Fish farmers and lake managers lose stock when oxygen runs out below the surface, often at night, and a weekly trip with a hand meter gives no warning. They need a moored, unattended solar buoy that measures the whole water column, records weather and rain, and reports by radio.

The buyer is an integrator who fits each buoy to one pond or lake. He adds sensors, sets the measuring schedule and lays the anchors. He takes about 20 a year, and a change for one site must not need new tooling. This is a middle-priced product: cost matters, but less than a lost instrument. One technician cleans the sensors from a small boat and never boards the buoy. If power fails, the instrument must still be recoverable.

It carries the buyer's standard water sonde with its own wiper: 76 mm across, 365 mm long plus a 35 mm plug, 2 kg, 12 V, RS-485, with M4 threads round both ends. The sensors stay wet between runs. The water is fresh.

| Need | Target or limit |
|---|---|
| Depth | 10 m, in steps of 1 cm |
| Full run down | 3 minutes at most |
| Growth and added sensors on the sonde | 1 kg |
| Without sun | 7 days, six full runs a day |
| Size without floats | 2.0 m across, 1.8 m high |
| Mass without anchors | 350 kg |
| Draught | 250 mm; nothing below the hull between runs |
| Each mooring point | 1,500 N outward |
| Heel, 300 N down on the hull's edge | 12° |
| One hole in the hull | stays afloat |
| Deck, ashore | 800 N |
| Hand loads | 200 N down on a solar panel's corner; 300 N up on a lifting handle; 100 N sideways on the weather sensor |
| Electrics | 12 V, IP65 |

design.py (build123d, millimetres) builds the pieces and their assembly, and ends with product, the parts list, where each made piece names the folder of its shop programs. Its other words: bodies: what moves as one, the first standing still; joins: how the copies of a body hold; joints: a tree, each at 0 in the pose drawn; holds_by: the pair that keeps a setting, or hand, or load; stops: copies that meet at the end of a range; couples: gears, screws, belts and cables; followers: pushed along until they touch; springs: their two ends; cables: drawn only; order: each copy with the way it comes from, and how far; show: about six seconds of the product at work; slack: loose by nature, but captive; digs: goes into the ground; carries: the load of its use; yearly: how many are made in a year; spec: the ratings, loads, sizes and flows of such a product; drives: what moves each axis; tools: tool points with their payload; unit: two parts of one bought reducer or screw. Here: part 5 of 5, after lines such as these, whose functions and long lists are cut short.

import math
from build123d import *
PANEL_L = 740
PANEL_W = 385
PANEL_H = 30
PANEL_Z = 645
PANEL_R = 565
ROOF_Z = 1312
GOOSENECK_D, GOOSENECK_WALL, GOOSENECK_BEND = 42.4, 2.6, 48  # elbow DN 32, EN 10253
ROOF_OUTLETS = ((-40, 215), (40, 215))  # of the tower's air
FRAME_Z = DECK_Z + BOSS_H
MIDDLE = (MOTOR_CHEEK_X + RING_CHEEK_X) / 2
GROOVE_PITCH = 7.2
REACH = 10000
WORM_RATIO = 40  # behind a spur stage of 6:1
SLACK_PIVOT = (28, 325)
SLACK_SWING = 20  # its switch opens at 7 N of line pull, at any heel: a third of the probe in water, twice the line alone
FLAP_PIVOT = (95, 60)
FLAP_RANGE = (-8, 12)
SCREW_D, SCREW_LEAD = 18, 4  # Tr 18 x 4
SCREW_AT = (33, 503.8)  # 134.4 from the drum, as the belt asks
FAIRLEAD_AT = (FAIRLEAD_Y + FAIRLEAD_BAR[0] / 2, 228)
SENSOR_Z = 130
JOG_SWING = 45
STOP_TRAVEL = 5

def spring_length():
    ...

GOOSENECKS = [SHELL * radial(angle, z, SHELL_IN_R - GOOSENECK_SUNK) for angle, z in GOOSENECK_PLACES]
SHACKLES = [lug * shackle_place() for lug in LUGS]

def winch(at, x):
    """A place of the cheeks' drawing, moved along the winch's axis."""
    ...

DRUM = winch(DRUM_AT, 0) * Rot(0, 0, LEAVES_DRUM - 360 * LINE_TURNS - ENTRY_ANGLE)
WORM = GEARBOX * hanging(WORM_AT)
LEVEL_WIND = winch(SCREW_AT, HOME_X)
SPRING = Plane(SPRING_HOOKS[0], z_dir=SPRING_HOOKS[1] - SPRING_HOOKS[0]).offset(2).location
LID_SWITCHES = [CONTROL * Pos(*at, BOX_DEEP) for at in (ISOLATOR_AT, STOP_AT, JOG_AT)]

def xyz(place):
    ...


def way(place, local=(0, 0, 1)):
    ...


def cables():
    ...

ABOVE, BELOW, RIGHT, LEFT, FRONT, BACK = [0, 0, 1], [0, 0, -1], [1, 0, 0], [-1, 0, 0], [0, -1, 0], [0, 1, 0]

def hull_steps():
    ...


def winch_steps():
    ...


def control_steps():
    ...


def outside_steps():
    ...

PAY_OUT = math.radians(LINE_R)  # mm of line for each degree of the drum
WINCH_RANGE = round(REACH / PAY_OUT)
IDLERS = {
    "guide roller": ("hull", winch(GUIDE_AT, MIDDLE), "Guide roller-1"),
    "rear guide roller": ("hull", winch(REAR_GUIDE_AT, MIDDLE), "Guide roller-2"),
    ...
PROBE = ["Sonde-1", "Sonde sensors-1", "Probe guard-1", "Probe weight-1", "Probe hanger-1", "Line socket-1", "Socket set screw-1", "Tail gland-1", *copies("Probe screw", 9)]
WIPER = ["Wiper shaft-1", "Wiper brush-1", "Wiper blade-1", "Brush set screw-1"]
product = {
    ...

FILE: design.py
    "joints": [
        {"name": "winch", "type": "hinge", "on": "hull", "moves": "drum", "at": xyz(DRUM), "axis": RIGHT, "range": [0, WINCH_RANGE]},
        {"name": "worm", "type": "hinge", "on": "hull", "moves": "worm", "at": xyz(WORM), "axis": ABOVE},
        {"name": "lead screw", "type": "hinge", "on": "hull", "moves": "lead screw", "at": xyz(winch(SCREW_AT, MIDDLE)), "axis": RIGHT},
        {"name": "carriage", "type": "slide", "on": "hull", "moves": "carriage", "at": xyz(LEVEL_WIND), "axis": LEFT, "range": [0, WINCH_RANGE * GROOVE_PITCH / 360]},
        {"name": "depth", "type": "cord", "on": "hull", "moves": "probe", "at": [0, 0, FRAME_Z + FAIRLEAD_AT[1]], "axis": BELOW, "range": [0, REACH]},
        {"name": "wiper", "type": "hinge", "on": "probe", "moves": "wiper", "at": [0, 0, SENSOR_Z], "axis": ABOVE},
        {"name": "slack arm", "type": "hinge", "on": "hull", "moves": "slack arm", "at": xyz(winch(SLACK_PIVOT, MIDDLE)), "axis": RIGHT, "range": [0, SLACK_SWING], "holds_by": "load"},
        *[{"name": name, "type": "hinge", "on": body, "moves": name, "at": xyz(place), "axis": way(place)} for name, (body, place, _) in IDLERS.items()],
        {"name": "home flap", "type": "hinge", "on": "hull", "moves": "home flap", "at": xyz(winch(FLAP_PIVOT, MIDDLE)), "axis": RIGHT, "range": list(FLAP_RANGE)},
        {"name": "isolator", "type": "hinge", "on": "hull", "moves": "isolator", "at": xyz(LID_SWITCHES[0]), "axis": FRONT, "range": [0, 90], "holds_by": ["Isolator knob-1", "Isolator body-1"]},
        {"name": "stop button", "type": "slide", "on": "hull", "moves": "stop button", "at": xyz(LID_SWITCHES[1]), "axis": BACK, "range": [0, STOP_TRAVEL], "holds_by": ["Stop button head-1", "Stop button body-1"]},
        {"name": "jog switch", "type": "hinge", "on": "hull", "moves": "jog switch", "at": xyz(LID_SWITCHES[2]), "axis": FRONT, "range": [-JOG_SWING, JOG_SWING],
         "holds_by": ["Jog switch knob-1", "Jog switch body-1"]},
        *[{"name": f"shackle {k}", "type": "hinge", "on": "hull", "moves": f"shackle {k}", "at": xyz(place), "axis": way(place, (0, 1, 0)), "slack": True} for k, place in enumerate(SHACKLES, 1)],
    ],
    "stops": [{"joint": joint, "at": end, "between": [copy, "Cheek-1"]} for joint, copy, ends in (("slack arm", "Axle screw-1", (0, SLACK_SWING)), ("home flap", "Flap stud-1", FLAP_RANGE)) for end in ends],
    "couples": [
        {"follows": "depth", "drive": "winch", "ratio": PAY_OUT, "drum": "Drum flange-1"},
        # With the isolator off, the crank on the worm's end winds 12 mm of line a turn, and the worm holds the probe when it is let go
        {"follows": "worm", "drive": "winch", "ratio": WORM_RATIO, "between": ["Worm shaft-1", "Gearbox shaft-1"], "unit": True},
        {"follows": "lead screw", "drive": "winch", "between": ["Screw pulley-1", "Drum pulley-1"], "belt": "Belt-1"},  # so light a drive needs no tensioner: belt and pulleys slide on together
        {"follows": "carriage", "drive": "lead screw", "ratio": SCREW_LEAD / 360, "between": ["Lead nut-1", "Lead screw-1"], "unit": True},
    ],
    "followers": [{"joint": "home flap", "between": ["Home flap-1", "Probe hanger-1"], "toward": 1}],
    "springs": [{"copy": "Slack spring-1", "from": ["hull", xyz(SPRING)], "to": ["slack arm", xyz(SPRING * Pos(0, 0, spring_length()))]}],
    "drives": [
        # 30 W at 3000 rpm through 240:1 at 35%; the peak is the board's current limit. The self-locking worm stands as the brake
        {"joint": "winch", "by": ["Gearbox-1", "Gearbox shaft-1"], "rated": 8, "peak": 10, "speed": 75, "brake": True},
        {"joint": "wiper", "by": ["Sonde sensors-1", "Wiper shaft-1"], "rated": 0.25, "peak": 0.4, "speed": 45},
    ],
    "tools": [{"on": "Sonde sensors-1", "at": [0, 0, SENSOR_Z], "payload_kg": 1}],  # fouling and extra sensors: with the probe, 50 N on the line
    # Rails: four panels, 18 V 2.5 A each, each behind a 5 A fuse in the terminal row, reach the charger through the isolator's left pole, which opens first and closes last.
    # Two 12 V 55 Ah batteries, each behind a 15 A fuse, reach it through the row and the isolator's right pole. With the isolator off, charger, board and winch are dead.
    # The charger's load output, 12 V 10 A, feeds the board's J1 (fuse F1, 7.5 A). From it: 5 V 0.5 A (U1) for logic and encoder, and three 12 V rails, each with a resettable fuse and a switch of its own:
    # the sonde's (0.5 A, F2, Q1), the roof sensors' (0.3 A, F3, Q9) and the limit switches' (0.1 A, F4, Q11). A short in the wet line is switched off alone, and the winch still parks the probe.
    # Winch motor, 12 V, 3.5 A rated, limited to 4.5 A: MOSFET bridge Q3 to Q8 with shunt R28, J10, "motor" lead. Its worm is the brake. The stop button, on J2, breaks the bridge's supply.
    # Encoder: J7, "encoder" lead. Slack and home switches: their rail, J8 and J9, "slack" and "home" leads.
    # Jog switch: 5 V, J12. While it is held the winch creeps up or down, also with a slack line; once it or the stop button is used, timed and remote runs are barred until the probe is jogged home.
    # Sonde and its wiper motor: its rail and its own RS-485 port (U6), J4, "probe" lead, slip ring, the plug on the drum and the line, 12.3 m of four-core polyurethane cable with an aramid braid between two sheaths.
    # Weather station and rain gauge: their rail and RS-485 (U7), J5 and J6, "weather" and "rain" leads. Modem: 12 V and RS-485 (U8), J3; its antenna by the "antenna" lead.
    # Each lead holds all cores of its circuit, out and back, and is drawn as one
    "cables": cables(),
    "order": hull_steps() + winch_steps() + control_steps() + outside_steps(),
    "show": [
        {"move": {"wiper": 360}, "seconds": 1},
        {"move": {"winch": 720}, "seconds": 2},
        {"move": {"wiper": 720}, "seconds": 1},
        {"move": {"winch": 3800}, "seconds": 2, "steady": True},
        {"move": {"winch": 0}, "seconds": 2},
    ],
    "digs": PROBE + WIPER,
    "carries": [{"on": ["Deck-1"], "newtons": 800}],  # ashore only. Afloat it bears 300 N on the rim, at 9 degrees of heel, and no person: it is serviced from a boat, by the hatches
    "spec": {
        "grams": 245000,
        "volts": 12, "watts": 30,  # the motor's output; it draws 54 W at its current limit
        "ip": 65,  # of the electrics. Tower and battery bays must breathe: their vents are hooded, and the well is open to the lake
        "flows": [{"of": "air", "bar": 0, "in": xyz(GOOSENECKS[0] * Pos(GOOSENECK_BEND - 3, 0, GOOSENECK_BEND)), "out": [*ROOF_OUTLETS[0], ROOF_Z + 45], "bore": 20}],  # through the tower
        "loads": [
            {"on": "Panel frame-1", "newtons": 200, "way": BELOW, "at": [PANEL_L / 2 - 10, 5 - PANEL_R - PANEL_W / 2, PANEL_Z + PANEL_H]},  # a hand on a corner
            {"on": "Mooring lug-1", "newtons": 1500, "way": LEFT},  # three times the drag of a 30 m/s wind
            {"on": "Handle-1", "newtons": 300, "way": ABOVE},  # the whole tower
            {"on": "Weather station-1", "newtons": 100, "way": RIGHT},
        ],
    },
}
